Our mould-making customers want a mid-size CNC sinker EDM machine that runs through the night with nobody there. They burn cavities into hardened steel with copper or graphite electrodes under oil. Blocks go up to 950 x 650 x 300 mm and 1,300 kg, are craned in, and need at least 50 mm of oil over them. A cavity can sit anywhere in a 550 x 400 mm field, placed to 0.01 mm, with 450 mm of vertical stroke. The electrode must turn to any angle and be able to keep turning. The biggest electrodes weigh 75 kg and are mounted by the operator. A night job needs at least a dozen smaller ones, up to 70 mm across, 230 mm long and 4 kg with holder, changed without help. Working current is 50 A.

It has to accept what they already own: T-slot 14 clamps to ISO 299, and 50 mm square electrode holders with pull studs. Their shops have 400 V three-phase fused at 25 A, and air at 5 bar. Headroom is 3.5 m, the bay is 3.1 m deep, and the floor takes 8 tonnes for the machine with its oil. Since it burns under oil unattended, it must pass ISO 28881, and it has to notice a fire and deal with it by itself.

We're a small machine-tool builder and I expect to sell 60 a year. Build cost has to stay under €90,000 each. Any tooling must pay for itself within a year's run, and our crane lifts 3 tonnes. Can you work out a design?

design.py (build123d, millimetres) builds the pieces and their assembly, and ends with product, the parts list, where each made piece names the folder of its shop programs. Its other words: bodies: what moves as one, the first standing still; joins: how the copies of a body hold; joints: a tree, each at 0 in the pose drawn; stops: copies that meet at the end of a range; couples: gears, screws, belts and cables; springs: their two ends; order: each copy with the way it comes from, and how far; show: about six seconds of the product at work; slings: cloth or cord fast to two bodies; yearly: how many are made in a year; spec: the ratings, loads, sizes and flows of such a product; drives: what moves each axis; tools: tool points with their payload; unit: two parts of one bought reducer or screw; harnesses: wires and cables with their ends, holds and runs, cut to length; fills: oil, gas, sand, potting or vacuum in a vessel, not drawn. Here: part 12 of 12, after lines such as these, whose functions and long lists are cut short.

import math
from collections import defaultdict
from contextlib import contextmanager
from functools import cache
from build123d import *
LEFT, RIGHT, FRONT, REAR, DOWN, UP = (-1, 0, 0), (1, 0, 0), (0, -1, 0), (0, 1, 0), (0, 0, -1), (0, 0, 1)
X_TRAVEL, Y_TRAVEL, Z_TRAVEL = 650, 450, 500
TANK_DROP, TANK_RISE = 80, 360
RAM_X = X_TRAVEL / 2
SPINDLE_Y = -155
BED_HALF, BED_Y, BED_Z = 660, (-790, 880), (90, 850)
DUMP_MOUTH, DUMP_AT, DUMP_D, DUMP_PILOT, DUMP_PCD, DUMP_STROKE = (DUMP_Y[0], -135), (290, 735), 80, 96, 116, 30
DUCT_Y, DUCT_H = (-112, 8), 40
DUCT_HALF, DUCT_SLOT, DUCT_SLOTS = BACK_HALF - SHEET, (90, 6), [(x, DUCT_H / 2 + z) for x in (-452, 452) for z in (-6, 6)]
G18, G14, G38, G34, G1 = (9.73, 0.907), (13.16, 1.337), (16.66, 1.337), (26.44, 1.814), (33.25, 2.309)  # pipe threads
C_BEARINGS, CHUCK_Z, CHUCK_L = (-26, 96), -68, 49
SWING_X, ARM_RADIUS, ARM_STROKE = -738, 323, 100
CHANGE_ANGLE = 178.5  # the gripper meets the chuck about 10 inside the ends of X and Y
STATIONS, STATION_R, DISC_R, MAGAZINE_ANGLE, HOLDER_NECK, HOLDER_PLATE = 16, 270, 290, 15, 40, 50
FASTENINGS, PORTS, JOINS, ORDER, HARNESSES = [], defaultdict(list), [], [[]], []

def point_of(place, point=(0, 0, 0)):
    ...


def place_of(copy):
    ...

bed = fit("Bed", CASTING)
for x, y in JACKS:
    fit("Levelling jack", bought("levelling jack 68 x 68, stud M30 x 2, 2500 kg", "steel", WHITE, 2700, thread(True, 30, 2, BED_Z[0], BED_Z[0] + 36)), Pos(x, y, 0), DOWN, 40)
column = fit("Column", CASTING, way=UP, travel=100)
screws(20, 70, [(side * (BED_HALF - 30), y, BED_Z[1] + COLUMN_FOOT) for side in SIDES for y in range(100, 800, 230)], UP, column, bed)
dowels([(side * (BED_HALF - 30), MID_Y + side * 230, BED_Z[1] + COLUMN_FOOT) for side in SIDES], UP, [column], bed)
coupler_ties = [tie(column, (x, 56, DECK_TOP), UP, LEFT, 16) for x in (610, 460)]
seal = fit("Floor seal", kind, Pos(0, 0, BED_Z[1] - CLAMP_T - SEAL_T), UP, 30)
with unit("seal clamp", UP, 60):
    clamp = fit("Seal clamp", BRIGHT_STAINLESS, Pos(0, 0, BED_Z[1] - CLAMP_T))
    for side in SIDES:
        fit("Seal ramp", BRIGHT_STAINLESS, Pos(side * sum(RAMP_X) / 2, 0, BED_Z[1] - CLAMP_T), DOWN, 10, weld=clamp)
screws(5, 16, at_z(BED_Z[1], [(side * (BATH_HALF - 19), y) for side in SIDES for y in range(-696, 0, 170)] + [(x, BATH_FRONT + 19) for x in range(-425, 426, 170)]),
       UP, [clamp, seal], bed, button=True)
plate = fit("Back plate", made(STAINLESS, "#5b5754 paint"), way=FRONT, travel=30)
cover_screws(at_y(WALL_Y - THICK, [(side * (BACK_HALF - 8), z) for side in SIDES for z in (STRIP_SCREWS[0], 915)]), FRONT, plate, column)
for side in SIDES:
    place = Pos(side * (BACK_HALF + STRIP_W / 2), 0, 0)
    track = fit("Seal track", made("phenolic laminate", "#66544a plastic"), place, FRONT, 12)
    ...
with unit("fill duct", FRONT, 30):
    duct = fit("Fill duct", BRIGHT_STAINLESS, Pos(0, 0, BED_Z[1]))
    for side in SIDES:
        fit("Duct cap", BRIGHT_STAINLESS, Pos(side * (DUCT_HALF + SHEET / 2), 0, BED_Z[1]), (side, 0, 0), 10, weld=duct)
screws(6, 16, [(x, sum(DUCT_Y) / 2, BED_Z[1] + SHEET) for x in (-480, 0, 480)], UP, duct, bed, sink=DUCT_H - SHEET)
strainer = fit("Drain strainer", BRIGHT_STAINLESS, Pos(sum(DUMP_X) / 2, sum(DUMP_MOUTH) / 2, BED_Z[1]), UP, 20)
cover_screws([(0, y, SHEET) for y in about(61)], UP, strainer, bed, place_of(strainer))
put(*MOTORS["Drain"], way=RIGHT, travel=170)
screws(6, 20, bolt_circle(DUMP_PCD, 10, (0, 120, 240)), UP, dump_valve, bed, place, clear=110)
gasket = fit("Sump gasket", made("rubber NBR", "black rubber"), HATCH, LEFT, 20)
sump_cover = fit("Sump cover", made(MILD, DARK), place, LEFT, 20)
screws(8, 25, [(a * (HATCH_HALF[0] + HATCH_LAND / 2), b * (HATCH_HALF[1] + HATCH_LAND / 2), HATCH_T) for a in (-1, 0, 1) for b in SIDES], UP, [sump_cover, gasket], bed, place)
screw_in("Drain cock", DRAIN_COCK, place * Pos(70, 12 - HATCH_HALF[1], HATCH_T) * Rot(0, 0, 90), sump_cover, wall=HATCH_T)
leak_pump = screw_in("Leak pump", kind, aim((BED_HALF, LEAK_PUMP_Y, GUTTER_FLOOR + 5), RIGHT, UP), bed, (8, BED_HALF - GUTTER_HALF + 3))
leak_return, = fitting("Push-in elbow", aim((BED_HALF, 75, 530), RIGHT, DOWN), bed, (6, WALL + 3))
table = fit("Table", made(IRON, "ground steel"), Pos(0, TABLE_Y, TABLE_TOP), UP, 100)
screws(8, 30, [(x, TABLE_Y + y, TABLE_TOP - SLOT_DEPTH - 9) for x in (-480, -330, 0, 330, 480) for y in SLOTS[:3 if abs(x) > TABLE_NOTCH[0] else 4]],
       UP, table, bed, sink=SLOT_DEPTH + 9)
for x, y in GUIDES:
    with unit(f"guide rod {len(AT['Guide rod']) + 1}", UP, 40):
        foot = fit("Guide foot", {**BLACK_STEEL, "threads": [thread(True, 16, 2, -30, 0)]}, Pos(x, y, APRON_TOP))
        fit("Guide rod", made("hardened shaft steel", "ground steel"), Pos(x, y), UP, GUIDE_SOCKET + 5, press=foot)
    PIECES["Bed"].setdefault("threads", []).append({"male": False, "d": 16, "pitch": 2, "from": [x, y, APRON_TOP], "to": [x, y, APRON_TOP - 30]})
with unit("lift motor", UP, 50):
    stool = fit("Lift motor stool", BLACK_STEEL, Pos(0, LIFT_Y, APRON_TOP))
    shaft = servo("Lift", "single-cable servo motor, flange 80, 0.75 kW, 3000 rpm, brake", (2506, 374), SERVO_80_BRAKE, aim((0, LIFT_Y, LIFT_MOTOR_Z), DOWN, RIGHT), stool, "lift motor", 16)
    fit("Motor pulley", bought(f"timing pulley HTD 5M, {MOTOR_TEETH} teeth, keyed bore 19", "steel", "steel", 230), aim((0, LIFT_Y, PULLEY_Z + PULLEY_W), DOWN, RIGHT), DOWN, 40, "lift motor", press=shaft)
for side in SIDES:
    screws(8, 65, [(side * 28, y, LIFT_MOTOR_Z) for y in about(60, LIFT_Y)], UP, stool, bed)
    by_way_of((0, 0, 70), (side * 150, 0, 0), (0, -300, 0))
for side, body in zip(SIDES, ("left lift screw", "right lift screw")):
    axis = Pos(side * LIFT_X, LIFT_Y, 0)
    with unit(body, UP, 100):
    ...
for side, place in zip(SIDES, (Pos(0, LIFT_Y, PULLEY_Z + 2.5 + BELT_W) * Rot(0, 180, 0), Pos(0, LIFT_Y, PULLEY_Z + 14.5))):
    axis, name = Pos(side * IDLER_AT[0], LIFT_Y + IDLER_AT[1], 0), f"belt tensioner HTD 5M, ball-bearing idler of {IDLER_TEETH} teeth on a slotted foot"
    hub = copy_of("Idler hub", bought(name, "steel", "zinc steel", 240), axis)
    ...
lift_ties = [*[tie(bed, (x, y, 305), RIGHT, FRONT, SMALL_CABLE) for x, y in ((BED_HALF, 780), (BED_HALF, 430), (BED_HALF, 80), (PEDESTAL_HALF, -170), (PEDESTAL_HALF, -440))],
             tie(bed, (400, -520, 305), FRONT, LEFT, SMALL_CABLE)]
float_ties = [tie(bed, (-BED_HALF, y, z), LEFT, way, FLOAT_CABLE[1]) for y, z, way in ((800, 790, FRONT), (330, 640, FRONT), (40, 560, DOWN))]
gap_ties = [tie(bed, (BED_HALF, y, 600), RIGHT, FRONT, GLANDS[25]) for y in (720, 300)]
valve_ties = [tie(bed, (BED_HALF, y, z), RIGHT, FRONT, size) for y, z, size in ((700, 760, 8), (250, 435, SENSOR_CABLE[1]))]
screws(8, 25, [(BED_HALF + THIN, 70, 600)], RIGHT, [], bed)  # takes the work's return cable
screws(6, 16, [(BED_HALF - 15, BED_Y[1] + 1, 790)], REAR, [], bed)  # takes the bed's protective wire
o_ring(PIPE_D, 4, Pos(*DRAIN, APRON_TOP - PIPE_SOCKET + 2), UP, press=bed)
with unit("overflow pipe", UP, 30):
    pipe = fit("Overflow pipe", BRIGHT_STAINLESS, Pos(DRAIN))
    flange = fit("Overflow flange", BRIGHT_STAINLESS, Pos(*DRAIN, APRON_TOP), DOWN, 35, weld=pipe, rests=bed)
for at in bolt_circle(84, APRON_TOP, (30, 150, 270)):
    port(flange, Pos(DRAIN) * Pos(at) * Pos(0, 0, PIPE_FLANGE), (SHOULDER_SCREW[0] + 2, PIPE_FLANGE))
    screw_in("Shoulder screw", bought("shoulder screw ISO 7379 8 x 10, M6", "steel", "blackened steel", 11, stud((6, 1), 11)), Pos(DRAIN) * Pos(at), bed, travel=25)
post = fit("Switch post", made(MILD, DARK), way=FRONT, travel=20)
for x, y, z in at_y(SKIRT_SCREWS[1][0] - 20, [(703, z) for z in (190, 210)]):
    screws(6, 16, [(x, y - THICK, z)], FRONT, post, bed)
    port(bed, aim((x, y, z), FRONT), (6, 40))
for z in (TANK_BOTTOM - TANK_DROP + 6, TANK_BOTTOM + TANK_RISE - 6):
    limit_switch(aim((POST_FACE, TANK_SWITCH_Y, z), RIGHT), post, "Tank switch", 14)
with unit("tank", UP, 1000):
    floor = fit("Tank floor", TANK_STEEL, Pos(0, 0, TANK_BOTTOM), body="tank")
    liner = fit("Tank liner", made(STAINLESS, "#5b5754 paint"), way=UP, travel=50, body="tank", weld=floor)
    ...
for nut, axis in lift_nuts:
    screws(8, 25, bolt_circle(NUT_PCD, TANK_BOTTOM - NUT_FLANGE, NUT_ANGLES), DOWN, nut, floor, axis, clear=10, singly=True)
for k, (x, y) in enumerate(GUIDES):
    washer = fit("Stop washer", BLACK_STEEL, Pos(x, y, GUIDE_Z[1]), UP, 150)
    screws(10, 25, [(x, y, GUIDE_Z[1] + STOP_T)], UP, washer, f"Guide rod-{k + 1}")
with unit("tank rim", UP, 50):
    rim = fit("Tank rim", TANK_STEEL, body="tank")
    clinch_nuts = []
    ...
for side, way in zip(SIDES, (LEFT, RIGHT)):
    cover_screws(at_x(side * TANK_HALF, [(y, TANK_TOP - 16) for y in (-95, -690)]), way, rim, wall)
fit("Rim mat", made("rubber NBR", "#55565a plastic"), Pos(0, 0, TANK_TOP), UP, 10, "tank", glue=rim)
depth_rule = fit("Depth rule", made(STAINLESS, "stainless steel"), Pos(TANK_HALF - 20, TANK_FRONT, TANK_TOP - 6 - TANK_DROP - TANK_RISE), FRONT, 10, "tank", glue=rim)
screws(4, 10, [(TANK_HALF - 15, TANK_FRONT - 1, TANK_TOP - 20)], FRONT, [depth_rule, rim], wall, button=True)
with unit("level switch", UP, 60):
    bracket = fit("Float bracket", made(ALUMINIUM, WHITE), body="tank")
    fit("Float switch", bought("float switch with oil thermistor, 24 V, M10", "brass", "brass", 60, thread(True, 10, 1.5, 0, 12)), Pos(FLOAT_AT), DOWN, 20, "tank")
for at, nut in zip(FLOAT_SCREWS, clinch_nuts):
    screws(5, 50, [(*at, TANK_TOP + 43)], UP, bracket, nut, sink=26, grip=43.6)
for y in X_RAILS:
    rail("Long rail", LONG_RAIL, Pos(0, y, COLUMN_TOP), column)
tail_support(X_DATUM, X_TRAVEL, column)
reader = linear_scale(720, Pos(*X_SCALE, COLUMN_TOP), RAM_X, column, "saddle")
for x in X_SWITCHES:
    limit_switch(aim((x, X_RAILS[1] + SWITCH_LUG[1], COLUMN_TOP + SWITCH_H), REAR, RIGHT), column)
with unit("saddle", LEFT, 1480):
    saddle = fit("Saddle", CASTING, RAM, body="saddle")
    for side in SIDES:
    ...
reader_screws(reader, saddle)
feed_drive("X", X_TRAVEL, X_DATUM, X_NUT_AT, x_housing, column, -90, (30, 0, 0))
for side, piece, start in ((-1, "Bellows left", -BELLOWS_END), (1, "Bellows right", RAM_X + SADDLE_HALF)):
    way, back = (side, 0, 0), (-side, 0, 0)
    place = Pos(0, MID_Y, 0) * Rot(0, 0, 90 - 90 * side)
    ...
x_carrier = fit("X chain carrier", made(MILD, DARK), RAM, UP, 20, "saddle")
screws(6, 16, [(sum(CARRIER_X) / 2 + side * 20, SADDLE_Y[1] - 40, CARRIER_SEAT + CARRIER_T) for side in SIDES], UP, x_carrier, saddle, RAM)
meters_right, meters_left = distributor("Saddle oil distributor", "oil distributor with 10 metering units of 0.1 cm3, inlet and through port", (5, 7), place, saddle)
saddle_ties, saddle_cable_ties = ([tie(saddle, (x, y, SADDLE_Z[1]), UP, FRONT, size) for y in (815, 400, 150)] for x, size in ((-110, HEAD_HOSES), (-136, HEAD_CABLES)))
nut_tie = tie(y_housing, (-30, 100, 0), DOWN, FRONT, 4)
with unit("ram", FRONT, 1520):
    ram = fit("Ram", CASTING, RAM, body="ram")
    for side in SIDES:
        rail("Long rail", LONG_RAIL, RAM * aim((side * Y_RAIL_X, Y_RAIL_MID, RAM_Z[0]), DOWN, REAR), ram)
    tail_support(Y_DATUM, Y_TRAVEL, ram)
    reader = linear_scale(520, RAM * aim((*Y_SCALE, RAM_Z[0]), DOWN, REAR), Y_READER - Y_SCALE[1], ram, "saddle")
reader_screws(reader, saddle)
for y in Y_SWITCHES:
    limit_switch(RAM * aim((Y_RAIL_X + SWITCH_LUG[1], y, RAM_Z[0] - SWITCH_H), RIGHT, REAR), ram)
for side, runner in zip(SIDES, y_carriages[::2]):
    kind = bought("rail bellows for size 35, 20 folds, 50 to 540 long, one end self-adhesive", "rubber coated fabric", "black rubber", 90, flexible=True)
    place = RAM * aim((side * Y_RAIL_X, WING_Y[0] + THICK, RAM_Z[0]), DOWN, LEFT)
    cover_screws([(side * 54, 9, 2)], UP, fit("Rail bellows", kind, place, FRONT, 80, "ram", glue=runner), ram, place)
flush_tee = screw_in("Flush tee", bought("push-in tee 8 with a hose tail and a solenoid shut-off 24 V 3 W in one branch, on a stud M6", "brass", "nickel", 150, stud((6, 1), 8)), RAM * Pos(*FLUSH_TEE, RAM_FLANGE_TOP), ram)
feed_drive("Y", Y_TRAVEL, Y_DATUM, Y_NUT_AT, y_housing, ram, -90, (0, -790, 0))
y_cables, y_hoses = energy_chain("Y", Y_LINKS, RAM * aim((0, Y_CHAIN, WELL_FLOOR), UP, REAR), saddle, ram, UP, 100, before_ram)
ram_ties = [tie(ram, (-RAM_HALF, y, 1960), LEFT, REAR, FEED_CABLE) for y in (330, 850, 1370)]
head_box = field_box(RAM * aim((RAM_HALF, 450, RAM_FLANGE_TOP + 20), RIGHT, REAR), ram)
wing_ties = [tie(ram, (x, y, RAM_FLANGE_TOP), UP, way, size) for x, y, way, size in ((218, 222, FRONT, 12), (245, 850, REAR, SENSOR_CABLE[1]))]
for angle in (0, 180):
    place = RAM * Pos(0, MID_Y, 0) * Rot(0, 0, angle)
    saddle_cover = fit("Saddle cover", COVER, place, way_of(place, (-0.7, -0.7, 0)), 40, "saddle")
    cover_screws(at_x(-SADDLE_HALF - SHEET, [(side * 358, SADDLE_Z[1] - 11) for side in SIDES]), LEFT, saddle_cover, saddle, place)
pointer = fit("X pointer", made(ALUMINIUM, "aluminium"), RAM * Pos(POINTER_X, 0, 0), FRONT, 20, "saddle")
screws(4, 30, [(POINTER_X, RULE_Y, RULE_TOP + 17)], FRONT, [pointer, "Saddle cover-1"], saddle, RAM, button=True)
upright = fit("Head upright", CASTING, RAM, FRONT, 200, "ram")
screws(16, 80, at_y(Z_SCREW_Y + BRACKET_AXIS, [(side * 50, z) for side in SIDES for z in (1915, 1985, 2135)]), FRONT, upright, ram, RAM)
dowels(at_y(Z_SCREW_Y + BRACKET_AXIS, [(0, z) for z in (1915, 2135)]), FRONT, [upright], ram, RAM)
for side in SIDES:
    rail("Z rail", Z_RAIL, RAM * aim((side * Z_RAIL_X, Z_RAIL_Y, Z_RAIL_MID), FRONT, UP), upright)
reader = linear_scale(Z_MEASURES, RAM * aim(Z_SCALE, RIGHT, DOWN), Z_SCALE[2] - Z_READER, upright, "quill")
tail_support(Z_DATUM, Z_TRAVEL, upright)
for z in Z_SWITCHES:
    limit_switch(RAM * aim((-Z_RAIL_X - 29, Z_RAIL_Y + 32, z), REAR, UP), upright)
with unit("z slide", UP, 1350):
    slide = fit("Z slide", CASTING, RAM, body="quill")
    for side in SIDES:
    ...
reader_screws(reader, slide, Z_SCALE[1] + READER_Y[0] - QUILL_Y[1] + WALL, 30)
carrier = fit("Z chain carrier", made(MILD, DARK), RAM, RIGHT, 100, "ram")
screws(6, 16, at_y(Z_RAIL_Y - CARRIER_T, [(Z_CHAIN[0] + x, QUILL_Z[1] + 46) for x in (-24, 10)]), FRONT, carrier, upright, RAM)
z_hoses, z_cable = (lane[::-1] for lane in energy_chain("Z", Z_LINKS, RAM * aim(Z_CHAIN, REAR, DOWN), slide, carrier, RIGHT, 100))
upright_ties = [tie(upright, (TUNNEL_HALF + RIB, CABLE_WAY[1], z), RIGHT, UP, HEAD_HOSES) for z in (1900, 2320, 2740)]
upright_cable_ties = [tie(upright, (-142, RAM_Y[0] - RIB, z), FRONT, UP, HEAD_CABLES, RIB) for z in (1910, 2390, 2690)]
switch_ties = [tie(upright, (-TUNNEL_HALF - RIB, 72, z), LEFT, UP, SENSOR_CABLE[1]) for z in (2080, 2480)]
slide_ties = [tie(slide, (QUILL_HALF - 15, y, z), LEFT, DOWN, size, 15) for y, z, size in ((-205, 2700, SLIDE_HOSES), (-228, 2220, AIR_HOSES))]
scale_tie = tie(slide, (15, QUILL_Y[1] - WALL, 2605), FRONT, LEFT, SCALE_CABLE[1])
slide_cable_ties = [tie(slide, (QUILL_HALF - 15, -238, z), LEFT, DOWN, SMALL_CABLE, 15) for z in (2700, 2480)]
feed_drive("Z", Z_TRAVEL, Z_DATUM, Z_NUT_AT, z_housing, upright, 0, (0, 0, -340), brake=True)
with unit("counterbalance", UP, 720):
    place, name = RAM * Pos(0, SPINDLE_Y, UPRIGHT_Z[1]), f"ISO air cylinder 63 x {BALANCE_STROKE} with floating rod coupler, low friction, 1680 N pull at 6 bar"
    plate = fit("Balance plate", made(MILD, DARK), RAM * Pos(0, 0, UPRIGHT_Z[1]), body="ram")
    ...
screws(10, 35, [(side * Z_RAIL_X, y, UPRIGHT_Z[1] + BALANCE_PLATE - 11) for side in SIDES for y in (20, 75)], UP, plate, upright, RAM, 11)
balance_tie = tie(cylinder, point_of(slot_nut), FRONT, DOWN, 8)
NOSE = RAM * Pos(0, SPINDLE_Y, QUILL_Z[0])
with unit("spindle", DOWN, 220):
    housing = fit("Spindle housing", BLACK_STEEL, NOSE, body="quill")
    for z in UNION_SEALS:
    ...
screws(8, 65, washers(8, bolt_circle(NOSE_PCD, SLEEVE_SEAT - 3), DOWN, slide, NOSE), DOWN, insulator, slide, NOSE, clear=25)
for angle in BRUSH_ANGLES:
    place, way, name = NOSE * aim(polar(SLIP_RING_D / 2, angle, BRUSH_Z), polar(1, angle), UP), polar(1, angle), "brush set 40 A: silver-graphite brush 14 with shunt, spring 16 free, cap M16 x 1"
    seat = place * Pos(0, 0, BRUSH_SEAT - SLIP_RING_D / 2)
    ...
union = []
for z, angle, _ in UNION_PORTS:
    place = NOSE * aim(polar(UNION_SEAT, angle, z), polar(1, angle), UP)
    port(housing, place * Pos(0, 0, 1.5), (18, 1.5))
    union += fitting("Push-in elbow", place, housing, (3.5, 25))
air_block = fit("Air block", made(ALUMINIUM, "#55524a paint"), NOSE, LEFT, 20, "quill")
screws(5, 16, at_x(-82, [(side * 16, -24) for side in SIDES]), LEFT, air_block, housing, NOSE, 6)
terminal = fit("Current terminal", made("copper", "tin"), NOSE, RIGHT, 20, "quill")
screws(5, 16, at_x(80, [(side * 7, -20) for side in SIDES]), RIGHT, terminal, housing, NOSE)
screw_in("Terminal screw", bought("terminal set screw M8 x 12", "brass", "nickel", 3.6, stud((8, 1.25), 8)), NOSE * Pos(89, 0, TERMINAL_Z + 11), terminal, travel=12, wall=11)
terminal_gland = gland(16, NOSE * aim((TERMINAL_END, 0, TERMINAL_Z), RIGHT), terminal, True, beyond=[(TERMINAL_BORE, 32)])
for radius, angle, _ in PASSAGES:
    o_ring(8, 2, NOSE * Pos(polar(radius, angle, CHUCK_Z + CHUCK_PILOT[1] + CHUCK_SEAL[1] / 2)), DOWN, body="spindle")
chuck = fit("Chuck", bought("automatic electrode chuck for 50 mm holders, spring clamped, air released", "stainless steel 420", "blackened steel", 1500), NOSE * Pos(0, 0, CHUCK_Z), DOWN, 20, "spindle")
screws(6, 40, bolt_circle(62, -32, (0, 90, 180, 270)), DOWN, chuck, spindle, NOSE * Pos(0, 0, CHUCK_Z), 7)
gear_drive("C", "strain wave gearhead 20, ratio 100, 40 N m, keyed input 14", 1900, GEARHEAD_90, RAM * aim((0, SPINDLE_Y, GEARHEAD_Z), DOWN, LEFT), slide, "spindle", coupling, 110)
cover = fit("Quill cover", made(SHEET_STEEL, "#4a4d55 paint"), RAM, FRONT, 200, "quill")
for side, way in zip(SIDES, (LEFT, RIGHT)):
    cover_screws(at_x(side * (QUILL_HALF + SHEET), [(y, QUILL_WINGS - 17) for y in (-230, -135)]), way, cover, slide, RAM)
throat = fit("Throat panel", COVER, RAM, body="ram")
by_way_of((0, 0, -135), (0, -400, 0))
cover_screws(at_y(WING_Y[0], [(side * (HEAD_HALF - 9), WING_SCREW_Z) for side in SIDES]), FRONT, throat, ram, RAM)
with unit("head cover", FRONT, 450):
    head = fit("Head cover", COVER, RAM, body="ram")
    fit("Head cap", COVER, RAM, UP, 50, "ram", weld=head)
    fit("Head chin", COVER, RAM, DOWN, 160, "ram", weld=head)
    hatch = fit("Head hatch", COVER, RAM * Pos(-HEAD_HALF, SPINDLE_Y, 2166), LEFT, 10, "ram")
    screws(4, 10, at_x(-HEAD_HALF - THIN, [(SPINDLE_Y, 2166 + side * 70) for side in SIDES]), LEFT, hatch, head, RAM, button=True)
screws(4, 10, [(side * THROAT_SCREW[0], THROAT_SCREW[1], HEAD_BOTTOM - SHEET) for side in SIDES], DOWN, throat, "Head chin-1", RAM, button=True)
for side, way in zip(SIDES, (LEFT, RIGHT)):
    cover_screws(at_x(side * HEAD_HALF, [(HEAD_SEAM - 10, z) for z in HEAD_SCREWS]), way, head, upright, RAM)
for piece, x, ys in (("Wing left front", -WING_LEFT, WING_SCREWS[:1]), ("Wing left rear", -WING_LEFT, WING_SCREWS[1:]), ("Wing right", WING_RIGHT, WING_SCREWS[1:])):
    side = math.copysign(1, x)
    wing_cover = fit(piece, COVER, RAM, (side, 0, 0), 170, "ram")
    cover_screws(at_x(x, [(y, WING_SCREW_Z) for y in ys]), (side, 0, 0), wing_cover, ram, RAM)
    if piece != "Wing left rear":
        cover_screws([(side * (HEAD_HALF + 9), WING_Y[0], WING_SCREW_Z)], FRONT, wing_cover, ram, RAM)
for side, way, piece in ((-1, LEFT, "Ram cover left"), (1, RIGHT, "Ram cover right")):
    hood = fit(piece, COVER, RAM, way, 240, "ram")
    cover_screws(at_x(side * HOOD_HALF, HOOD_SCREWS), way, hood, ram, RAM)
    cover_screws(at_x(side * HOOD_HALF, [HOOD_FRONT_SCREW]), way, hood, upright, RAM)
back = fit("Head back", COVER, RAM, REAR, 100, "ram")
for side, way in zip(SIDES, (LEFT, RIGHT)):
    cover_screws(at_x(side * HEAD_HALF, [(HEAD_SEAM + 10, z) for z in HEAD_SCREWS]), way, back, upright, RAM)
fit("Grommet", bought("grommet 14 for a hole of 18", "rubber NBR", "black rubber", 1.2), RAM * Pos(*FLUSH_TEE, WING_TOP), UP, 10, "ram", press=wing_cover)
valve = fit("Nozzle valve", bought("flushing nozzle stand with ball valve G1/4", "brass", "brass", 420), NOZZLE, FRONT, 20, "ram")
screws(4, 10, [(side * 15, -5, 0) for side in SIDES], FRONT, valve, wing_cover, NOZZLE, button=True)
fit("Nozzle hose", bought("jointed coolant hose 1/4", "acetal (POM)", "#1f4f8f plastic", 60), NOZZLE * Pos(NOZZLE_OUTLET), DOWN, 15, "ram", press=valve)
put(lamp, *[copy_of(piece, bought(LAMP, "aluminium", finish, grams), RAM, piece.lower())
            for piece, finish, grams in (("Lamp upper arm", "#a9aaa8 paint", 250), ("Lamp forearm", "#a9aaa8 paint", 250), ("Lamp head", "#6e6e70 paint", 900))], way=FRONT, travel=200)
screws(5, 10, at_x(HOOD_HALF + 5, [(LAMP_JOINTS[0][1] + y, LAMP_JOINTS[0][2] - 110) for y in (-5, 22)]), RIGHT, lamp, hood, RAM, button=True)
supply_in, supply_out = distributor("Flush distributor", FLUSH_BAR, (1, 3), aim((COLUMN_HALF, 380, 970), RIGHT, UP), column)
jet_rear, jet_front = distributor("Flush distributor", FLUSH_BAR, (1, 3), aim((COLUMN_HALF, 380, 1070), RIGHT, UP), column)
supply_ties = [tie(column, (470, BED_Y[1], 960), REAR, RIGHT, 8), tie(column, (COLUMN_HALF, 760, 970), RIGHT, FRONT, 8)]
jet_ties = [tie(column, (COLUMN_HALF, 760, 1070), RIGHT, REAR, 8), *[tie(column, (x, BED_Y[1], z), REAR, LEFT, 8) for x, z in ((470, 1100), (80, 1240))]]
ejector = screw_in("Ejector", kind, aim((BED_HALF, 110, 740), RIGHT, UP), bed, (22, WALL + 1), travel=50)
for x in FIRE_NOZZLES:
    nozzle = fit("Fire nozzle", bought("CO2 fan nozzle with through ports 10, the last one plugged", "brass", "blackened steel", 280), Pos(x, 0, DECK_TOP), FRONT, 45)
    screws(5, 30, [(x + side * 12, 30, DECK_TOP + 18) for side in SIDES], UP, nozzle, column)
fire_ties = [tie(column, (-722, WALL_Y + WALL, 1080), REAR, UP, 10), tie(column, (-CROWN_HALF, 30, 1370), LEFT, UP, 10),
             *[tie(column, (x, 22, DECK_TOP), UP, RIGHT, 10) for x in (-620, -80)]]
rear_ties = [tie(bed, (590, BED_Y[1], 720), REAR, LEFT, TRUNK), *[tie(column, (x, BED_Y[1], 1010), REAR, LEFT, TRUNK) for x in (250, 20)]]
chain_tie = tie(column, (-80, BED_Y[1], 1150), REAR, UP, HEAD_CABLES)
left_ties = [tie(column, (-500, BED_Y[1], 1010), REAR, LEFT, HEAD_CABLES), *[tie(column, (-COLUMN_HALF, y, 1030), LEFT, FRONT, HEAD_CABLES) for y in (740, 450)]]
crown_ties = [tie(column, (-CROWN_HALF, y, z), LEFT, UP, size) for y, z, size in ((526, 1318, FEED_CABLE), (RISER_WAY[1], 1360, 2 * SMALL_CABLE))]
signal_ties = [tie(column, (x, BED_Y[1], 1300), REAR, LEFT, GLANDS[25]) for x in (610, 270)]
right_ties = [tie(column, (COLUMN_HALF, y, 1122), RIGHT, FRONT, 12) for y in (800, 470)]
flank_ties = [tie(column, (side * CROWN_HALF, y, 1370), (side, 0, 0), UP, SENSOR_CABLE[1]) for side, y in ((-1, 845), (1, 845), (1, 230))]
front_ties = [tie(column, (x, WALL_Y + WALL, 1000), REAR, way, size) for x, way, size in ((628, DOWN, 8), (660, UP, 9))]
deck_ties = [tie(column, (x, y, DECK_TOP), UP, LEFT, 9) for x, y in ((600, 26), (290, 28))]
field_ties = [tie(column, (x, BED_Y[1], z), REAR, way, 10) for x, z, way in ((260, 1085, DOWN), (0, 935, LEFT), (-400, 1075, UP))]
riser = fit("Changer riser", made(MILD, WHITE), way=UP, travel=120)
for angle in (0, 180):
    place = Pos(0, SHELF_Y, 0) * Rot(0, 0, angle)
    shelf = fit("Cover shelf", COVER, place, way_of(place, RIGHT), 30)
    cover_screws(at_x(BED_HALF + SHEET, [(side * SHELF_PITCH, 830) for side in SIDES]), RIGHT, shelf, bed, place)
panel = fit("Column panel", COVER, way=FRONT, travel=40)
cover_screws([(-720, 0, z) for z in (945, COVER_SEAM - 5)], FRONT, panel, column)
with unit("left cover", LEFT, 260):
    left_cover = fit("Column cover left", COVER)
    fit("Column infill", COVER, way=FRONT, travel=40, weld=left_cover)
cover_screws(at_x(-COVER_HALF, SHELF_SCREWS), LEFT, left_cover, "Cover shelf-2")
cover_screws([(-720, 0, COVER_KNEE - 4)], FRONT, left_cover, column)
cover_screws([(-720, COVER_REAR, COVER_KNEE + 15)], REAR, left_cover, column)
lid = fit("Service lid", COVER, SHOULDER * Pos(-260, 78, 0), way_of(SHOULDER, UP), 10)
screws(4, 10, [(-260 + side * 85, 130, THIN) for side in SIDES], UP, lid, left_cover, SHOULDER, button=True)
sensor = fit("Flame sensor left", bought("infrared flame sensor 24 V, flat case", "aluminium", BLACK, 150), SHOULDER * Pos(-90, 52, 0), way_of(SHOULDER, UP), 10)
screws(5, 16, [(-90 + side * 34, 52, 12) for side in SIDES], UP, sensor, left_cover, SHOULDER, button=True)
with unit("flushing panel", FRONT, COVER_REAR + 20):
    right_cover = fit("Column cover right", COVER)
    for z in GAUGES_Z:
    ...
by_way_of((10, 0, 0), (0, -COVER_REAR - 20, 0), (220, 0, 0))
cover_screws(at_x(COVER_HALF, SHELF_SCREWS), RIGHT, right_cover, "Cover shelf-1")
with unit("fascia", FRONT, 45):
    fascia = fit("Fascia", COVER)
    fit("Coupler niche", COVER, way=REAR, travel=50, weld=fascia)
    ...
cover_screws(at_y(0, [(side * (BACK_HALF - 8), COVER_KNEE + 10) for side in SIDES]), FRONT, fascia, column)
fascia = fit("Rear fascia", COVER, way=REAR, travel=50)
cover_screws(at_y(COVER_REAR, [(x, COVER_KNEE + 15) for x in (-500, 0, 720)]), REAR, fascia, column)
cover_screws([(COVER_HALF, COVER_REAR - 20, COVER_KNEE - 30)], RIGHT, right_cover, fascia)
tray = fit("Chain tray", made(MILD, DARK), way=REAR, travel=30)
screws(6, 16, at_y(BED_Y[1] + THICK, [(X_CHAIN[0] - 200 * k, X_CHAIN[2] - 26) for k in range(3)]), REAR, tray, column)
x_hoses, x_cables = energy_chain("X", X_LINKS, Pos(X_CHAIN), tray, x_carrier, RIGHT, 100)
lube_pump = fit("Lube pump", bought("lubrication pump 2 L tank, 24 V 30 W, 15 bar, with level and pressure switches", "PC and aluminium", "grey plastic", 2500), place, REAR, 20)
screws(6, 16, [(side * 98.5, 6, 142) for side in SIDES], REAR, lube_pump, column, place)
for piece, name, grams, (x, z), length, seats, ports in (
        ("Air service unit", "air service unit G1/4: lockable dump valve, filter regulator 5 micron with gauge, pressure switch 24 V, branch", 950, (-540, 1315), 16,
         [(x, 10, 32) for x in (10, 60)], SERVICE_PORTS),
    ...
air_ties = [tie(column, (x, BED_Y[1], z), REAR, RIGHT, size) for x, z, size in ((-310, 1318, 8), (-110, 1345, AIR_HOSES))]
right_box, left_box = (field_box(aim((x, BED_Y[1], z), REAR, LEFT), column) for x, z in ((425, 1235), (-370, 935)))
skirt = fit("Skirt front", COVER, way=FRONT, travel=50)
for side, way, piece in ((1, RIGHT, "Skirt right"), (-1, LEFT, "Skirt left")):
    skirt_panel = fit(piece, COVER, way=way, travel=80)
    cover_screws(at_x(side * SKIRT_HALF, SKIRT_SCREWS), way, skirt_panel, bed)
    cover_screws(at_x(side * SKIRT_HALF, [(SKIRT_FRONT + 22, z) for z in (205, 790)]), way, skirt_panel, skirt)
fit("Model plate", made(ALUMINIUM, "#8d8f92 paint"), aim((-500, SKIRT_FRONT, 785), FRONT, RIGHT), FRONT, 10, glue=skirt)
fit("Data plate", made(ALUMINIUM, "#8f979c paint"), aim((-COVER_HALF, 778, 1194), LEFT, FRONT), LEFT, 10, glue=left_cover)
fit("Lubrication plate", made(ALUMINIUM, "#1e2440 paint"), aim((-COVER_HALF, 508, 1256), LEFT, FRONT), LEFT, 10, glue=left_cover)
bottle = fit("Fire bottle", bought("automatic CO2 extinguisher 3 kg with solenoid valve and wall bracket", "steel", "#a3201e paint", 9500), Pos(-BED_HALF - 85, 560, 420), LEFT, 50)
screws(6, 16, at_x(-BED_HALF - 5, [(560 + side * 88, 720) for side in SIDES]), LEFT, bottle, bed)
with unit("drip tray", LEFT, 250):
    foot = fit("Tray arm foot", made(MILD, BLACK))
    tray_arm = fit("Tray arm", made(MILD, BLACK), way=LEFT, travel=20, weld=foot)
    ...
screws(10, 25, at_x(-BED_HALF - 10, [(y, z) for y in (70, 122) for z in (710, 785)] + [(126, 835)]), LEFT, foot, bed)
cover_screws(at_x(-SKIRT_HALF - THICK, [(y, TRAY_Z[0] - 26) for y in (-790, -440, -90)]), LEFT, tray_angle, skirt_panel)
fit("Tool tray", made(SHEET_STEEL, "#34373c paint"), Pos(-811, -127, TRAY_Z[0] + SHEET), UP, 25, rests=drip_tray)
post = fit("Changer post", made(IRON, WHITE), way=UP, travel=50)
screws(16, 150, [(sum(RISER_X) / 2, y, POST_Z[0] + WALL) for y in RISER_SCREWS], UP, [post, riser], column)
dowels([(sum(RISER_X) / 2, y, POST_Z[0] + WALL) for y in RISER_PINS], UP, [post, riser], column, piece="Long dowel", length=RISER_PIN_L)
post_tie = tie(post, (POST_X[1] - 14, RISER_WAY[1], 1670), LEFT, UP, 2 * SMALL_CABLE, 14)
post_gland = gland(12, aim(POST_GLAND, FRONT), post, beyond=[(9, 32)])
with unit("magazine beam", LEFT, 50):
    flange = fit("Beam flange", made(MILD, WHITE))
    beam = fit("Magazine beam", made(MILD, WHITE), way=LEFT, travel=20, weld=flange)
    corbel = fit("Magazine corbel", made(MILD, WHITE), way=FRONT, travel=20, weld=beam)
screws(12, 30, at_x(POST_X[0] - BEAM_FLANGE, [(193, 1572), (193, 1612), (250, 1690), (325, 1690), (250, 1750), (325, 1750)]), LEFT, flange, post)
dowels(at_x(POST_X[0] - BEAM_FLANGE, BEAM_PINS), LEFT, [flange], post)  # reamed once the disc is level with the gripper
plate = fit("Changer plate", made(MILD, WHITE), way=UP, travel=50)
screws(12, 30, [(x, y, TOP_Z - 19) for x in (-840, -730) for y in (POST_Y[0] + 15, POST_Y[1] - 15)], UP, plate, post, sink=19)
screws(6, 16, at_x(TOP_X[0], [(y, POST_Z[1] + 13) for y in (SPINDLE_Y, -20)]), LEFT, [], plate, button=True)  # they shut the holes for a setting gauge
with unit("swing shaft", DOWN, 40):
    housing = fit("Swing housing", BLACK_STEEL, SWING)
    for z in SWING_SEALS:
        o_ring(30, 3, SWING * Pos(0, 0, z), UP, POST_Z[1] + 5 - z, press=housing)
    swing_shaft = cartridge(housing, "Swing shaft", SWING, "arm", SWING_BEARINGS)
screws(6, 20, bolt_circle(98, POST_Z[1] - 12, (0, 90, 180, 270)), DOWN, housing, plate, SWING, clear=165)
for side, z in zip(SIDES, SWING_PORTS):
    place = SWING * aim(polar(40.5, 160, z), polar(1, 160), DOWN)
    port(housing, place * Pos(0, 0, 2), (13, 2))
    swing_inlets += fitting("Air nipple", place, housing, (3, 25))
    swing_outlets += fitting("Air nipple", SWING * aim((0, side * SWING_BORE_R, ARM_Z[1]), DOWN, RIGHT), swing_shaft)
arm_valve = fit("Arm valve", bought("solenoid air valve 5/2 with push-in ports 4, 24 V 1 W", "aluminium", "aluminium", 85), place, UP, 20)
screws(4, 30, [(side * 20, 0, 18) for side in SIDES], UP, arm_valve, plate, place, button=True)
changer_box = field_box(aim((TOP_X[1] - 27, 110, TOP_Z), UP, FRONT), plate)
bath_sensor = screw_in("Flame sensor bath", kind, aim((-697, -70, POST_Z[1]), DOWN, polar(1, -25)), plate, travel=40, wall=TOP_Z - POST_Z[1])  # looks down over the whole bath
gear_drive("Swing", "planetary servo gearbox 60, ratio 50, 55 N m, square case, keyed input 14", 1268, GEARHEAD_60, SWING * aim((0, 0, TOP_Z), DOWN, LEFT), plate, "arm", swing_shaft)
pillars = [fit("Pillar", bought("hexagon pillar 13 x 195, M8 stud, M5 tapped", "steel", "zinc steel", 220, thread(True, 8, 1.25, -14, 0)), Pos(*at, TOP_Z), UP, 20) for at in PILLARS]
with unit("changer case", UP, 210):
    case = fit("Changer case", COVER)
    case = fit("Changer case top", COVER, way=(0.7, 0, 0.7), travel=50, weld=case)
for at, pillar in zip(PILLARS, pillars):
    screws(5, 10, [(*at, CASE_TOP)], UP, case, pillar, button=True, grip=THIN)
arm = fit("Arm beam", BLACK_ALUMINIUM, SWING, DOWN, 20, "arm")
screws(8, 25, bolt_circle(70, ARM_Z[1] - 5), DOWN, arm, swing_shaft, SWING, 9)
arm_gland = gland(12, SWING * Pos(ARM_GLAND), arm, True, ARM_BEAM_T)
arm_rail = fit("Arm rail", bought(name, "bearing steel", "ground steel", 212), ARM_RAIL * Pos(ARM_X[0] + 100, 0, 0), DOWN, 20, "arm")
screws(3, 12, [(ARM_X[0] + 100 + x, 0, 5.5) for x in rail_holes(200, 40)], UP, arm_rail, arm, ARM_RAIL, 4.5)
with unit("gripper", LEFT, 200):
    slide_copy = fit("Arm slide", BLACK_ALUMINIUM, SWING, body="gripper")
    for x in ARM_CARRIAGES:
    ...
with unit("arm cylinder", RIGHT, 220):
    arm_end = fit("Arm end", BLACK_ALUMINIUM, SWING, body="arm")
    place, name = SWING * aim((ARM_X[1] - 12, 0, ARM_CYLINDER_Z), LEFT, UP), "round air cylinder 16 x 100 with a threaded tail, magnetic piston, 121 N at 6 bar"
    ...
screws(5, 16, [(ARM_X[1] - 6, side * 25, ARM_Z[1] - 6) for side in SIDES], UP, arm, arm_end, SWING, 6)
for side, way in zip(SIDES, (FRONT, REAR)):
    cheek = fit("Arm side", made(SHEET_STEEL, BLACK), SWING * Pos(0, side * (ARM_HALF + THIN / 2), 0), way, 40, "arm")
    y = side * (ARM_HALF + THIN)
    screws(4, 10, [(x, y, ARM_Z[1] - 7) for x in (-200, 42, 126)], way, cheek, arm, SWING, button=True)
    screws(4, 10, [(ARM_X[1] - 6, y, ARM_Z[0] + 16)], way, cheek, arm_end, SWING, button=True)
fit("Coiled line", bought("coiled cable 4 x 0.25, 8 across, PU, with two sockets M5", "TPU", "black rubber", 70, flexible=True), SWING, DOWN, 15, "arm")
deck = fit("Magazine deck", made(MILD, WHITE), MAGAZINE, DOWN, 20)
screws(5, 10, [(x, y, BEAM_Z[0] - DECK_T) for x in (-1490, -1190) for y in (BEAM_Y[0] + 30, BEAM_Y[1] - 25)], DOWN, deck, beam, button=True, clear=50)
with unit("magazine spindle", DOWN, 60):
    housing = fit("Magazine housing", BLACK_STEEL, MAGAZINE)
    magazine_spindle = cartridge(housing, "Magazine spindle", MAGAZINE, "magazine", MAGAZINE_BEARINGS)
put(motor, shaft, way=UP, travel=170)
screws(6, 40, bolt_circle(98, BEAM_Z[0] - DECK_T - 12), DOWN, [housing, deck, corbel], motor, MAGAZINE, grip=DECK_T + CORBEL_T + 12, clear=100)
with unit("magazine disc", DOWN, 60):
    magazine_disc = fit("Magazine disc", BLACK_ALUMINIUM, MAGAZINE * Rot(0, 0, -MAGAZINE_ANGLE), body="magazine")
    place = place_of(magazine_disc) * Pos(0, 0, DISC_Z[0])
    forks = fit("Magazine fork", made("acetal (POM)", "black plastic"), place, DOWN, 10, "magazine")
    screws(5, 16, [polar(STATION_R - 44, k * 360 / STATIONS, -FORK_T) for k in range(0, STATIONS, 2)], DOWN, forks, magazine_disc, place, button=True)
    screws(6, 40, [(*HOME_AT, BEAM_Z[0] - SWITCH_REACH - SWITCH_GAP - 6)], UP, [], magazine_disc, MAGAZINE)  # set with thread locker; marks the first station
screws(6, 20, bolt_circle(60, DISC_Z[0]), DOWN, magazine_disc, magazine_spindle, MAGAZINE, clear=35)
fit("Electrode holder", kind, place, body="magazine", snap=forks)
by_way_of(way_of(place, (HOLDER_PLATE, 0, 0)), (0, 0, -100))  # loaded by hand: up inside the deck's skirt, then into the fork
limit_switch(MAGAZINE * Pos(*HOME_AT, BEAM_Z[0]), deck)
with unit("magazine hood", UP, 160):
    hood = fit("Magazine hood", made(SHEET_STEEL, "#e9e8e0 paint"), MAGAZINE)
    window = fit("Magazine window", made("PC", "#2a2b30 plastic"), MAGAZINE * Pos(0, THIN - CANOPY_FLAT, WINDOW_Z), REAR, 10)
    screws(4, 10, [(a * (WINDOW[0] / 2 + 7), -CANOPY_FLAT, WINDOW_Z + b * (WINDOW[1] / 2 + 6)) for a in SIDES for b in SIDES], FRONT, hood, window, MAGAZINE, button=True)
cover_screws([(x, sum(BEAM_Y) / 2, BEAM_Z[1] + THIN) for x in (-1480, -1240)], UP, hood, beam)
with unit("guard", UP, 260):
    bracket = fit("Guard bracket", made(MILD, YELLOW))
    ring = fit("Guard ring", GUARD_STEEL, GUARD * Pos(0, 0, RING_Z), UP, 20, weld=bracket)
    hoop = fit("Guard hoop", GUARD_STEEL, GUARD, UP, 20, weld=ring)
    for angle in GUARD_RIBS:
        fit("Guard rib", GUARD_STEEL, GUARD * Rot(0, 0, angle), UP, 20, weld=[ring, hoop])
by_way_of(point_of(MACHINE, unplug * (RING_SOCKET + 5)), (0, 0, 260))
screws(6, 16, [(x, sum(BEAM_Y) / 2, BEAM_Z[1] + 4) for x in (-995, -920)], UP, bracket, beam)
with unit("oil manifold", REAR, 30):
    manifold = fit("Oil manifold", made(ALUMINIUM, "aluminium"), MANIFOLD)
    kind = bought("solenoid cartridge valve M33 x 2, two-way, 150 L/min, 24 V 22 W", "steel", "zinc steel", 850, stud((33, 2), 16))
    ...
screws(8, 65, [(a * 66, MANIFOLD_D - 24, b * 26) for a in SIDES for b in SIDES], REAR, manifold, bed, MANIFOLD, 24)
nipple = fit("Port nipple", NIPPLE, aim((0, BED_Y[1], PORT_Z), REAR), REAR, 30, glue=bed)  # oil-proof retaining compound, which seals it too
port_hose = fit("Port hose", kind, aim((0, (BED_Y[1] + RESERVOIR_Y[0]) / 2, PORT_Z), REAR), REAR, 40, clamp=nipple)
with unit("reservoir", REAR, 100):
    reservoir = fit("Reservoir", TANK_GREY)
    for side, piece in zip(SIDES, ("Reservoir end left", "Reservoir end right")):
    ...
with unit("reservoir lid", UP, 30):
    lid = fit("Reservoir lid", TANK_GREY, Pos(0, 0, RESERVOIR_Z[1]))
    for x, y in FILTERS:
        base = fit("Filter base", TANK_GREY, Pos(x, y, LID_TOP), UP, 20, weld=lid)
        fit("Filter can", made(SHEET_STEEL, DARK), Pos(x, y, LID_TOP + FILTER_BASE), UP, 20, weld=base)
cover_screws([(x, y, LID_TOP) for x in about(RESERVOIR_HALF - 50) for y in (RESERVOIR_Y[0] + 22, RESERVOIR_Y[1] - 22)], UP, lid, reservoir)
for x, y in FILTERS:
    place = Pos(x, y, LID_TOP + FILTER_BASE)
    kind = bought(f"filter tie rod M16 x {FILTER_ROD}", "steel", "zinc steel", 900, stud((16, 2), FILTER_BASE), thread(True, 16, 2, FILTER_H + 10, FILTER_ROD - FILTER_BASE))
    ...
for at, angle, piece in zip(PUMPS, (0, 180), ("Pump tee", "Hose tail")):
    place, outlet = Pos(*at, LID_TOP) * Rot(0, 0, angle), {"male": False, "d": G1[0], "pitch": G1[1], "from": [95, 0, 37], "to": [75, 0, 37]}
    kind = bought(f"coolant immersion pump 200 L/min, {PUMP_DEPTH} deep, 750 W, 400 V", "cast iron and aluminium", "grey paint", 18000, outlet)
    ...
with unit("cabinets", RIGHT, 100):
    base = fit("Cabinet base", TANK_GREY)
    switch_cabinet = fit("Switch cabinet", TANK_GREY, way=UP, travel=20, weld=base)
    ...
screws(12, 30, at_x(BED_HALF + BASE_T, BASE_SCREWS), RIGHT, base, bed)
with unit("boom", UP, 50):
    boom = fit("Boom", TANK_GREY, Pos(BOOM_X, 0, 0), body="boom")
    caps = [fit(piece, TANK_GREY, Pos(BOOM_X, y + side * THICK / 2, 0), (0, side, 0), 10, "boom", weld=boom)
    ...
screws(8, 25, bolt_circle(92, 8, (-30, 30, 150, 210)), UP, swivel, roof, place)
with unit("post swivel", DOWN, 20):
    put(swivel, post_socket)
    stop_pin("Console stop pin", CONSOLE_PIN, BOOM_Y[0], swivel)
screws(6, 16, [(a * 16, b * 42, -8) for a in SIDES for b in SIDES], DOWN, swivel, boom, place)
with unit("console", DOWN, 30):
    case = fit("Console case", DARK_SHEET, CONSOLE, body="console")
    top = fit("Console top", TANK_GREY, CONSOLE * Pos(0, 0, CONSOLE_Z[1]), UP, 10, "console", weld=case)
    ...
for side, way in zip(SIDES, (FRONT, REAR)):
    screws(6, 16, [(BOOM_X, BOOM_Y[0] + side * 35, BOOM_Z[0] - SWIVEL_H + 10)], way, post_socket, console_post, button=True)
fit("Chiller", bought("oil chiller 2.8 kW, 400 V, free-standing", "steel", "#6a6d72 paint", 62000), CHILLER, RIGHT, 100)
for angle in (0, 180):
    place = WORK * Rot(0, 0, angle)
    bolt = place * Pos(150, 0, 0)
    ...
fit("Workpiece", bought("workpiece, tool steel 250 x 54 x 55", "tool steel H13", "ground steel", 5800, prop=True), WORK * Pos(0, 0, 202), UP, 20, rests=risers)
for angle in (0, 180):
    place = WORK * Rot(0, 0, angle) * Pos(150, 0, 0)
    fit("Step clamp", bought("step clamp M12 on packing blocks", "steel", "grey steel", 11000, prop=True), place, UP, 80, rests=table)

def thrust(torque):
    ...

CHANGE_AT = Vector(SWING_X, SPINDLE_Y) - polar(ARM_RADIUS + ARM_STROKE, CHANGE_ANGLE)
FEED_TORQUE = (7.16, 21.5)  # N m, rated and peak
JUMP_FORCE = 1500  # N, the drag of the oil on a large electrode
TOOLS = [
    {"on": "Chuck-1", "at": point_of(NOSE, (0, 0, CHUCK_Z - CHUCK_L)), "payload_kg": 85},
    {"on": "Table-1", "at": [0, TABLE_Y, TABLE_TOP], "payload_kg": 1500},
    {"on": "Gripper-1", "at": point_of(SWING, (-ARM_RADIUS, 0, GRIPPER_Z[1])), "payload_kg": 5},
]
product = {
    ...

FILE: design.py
    "order": ORDER[0],
    "show": [
        {"move": {"x axis": -342, "y axis": -300, "magazine": 45, "arm swing": -MAGAZINE_ANGLE}, "seconds": 1.5},
        {"move": {"tank": TANK_RISE, "z axis": -Z_TRAVEL, "c axis": 180, "arm reach": ARM_STROKE}, "seconds": 1.5},
        {"move": {"z axis": -470, "x axis": -330}, "seconds": 0.3},
        {"move": {"z axis": -Z_TRAVEL, "y axis": -290, "c axis": 270, "arm reach": 0}, "seconds": 0.4},
        {"move": {"z axis": 0, "drain": DUMP_STROKE, "tank": 0, "y axis": 0, "c axis": 360}, "seconds": 1.3},
        {"move": {"x axis": round(CHANGE_AT.X - RAM_X, 1), "y axis": round(CHANGE_AT.Y - SPINDLE_Y, 1), "arm swing": CHANGE_ANGLE}, "seconds": 1.2},
        {"move": {"arm reach": ARM_STROKE, "z axis": -80}, "seconds": 0.5},
    ],
    "spec": {
        "size": [None, 2705, 3110],
        "grams": 6400000,
        "volts": 400,
        "watts": 12500,
        "mates": [["Table-1", "T-slot 14"]],
        "work": [{"drive": axis, "by": "motor", "out": axis, "travel": travel, "newtons": JUMP_FORCE, "rated": round(thrust(FEED_TORQUE[0]))}
                 for axis, travel in (("x axis", X_TRAVEL), ("y axis", Y_TRAVEL), ("z axis", Z_TRAVEL))],
        "loads": [{"on": tool["on"], "newtons": round(9.81 * tool["payload_kg"]), "way": list(DOWN), "at": tool["at"]} for tool in TOOLS],
        "flows": [
            {"of": "oil", "bar": 1.5, "in": point_of(place_of(fill_inlet["on"]), (0, 0, 60)), "out": [DUCT_SLOTS[-1][0], DUCT_Y[0] + 10, BED_Z[1] + DUCT_H / 2], "bore": 15},
            {"of": "oil", "bar": 1.5, "in": point_of(place_of(union[0]["on"]), (10, 0, G18[0])), "out": point_of(NOSE, (0, 0, CHUCK_Z - 8)), "bore": 2},
        ],
    },
}
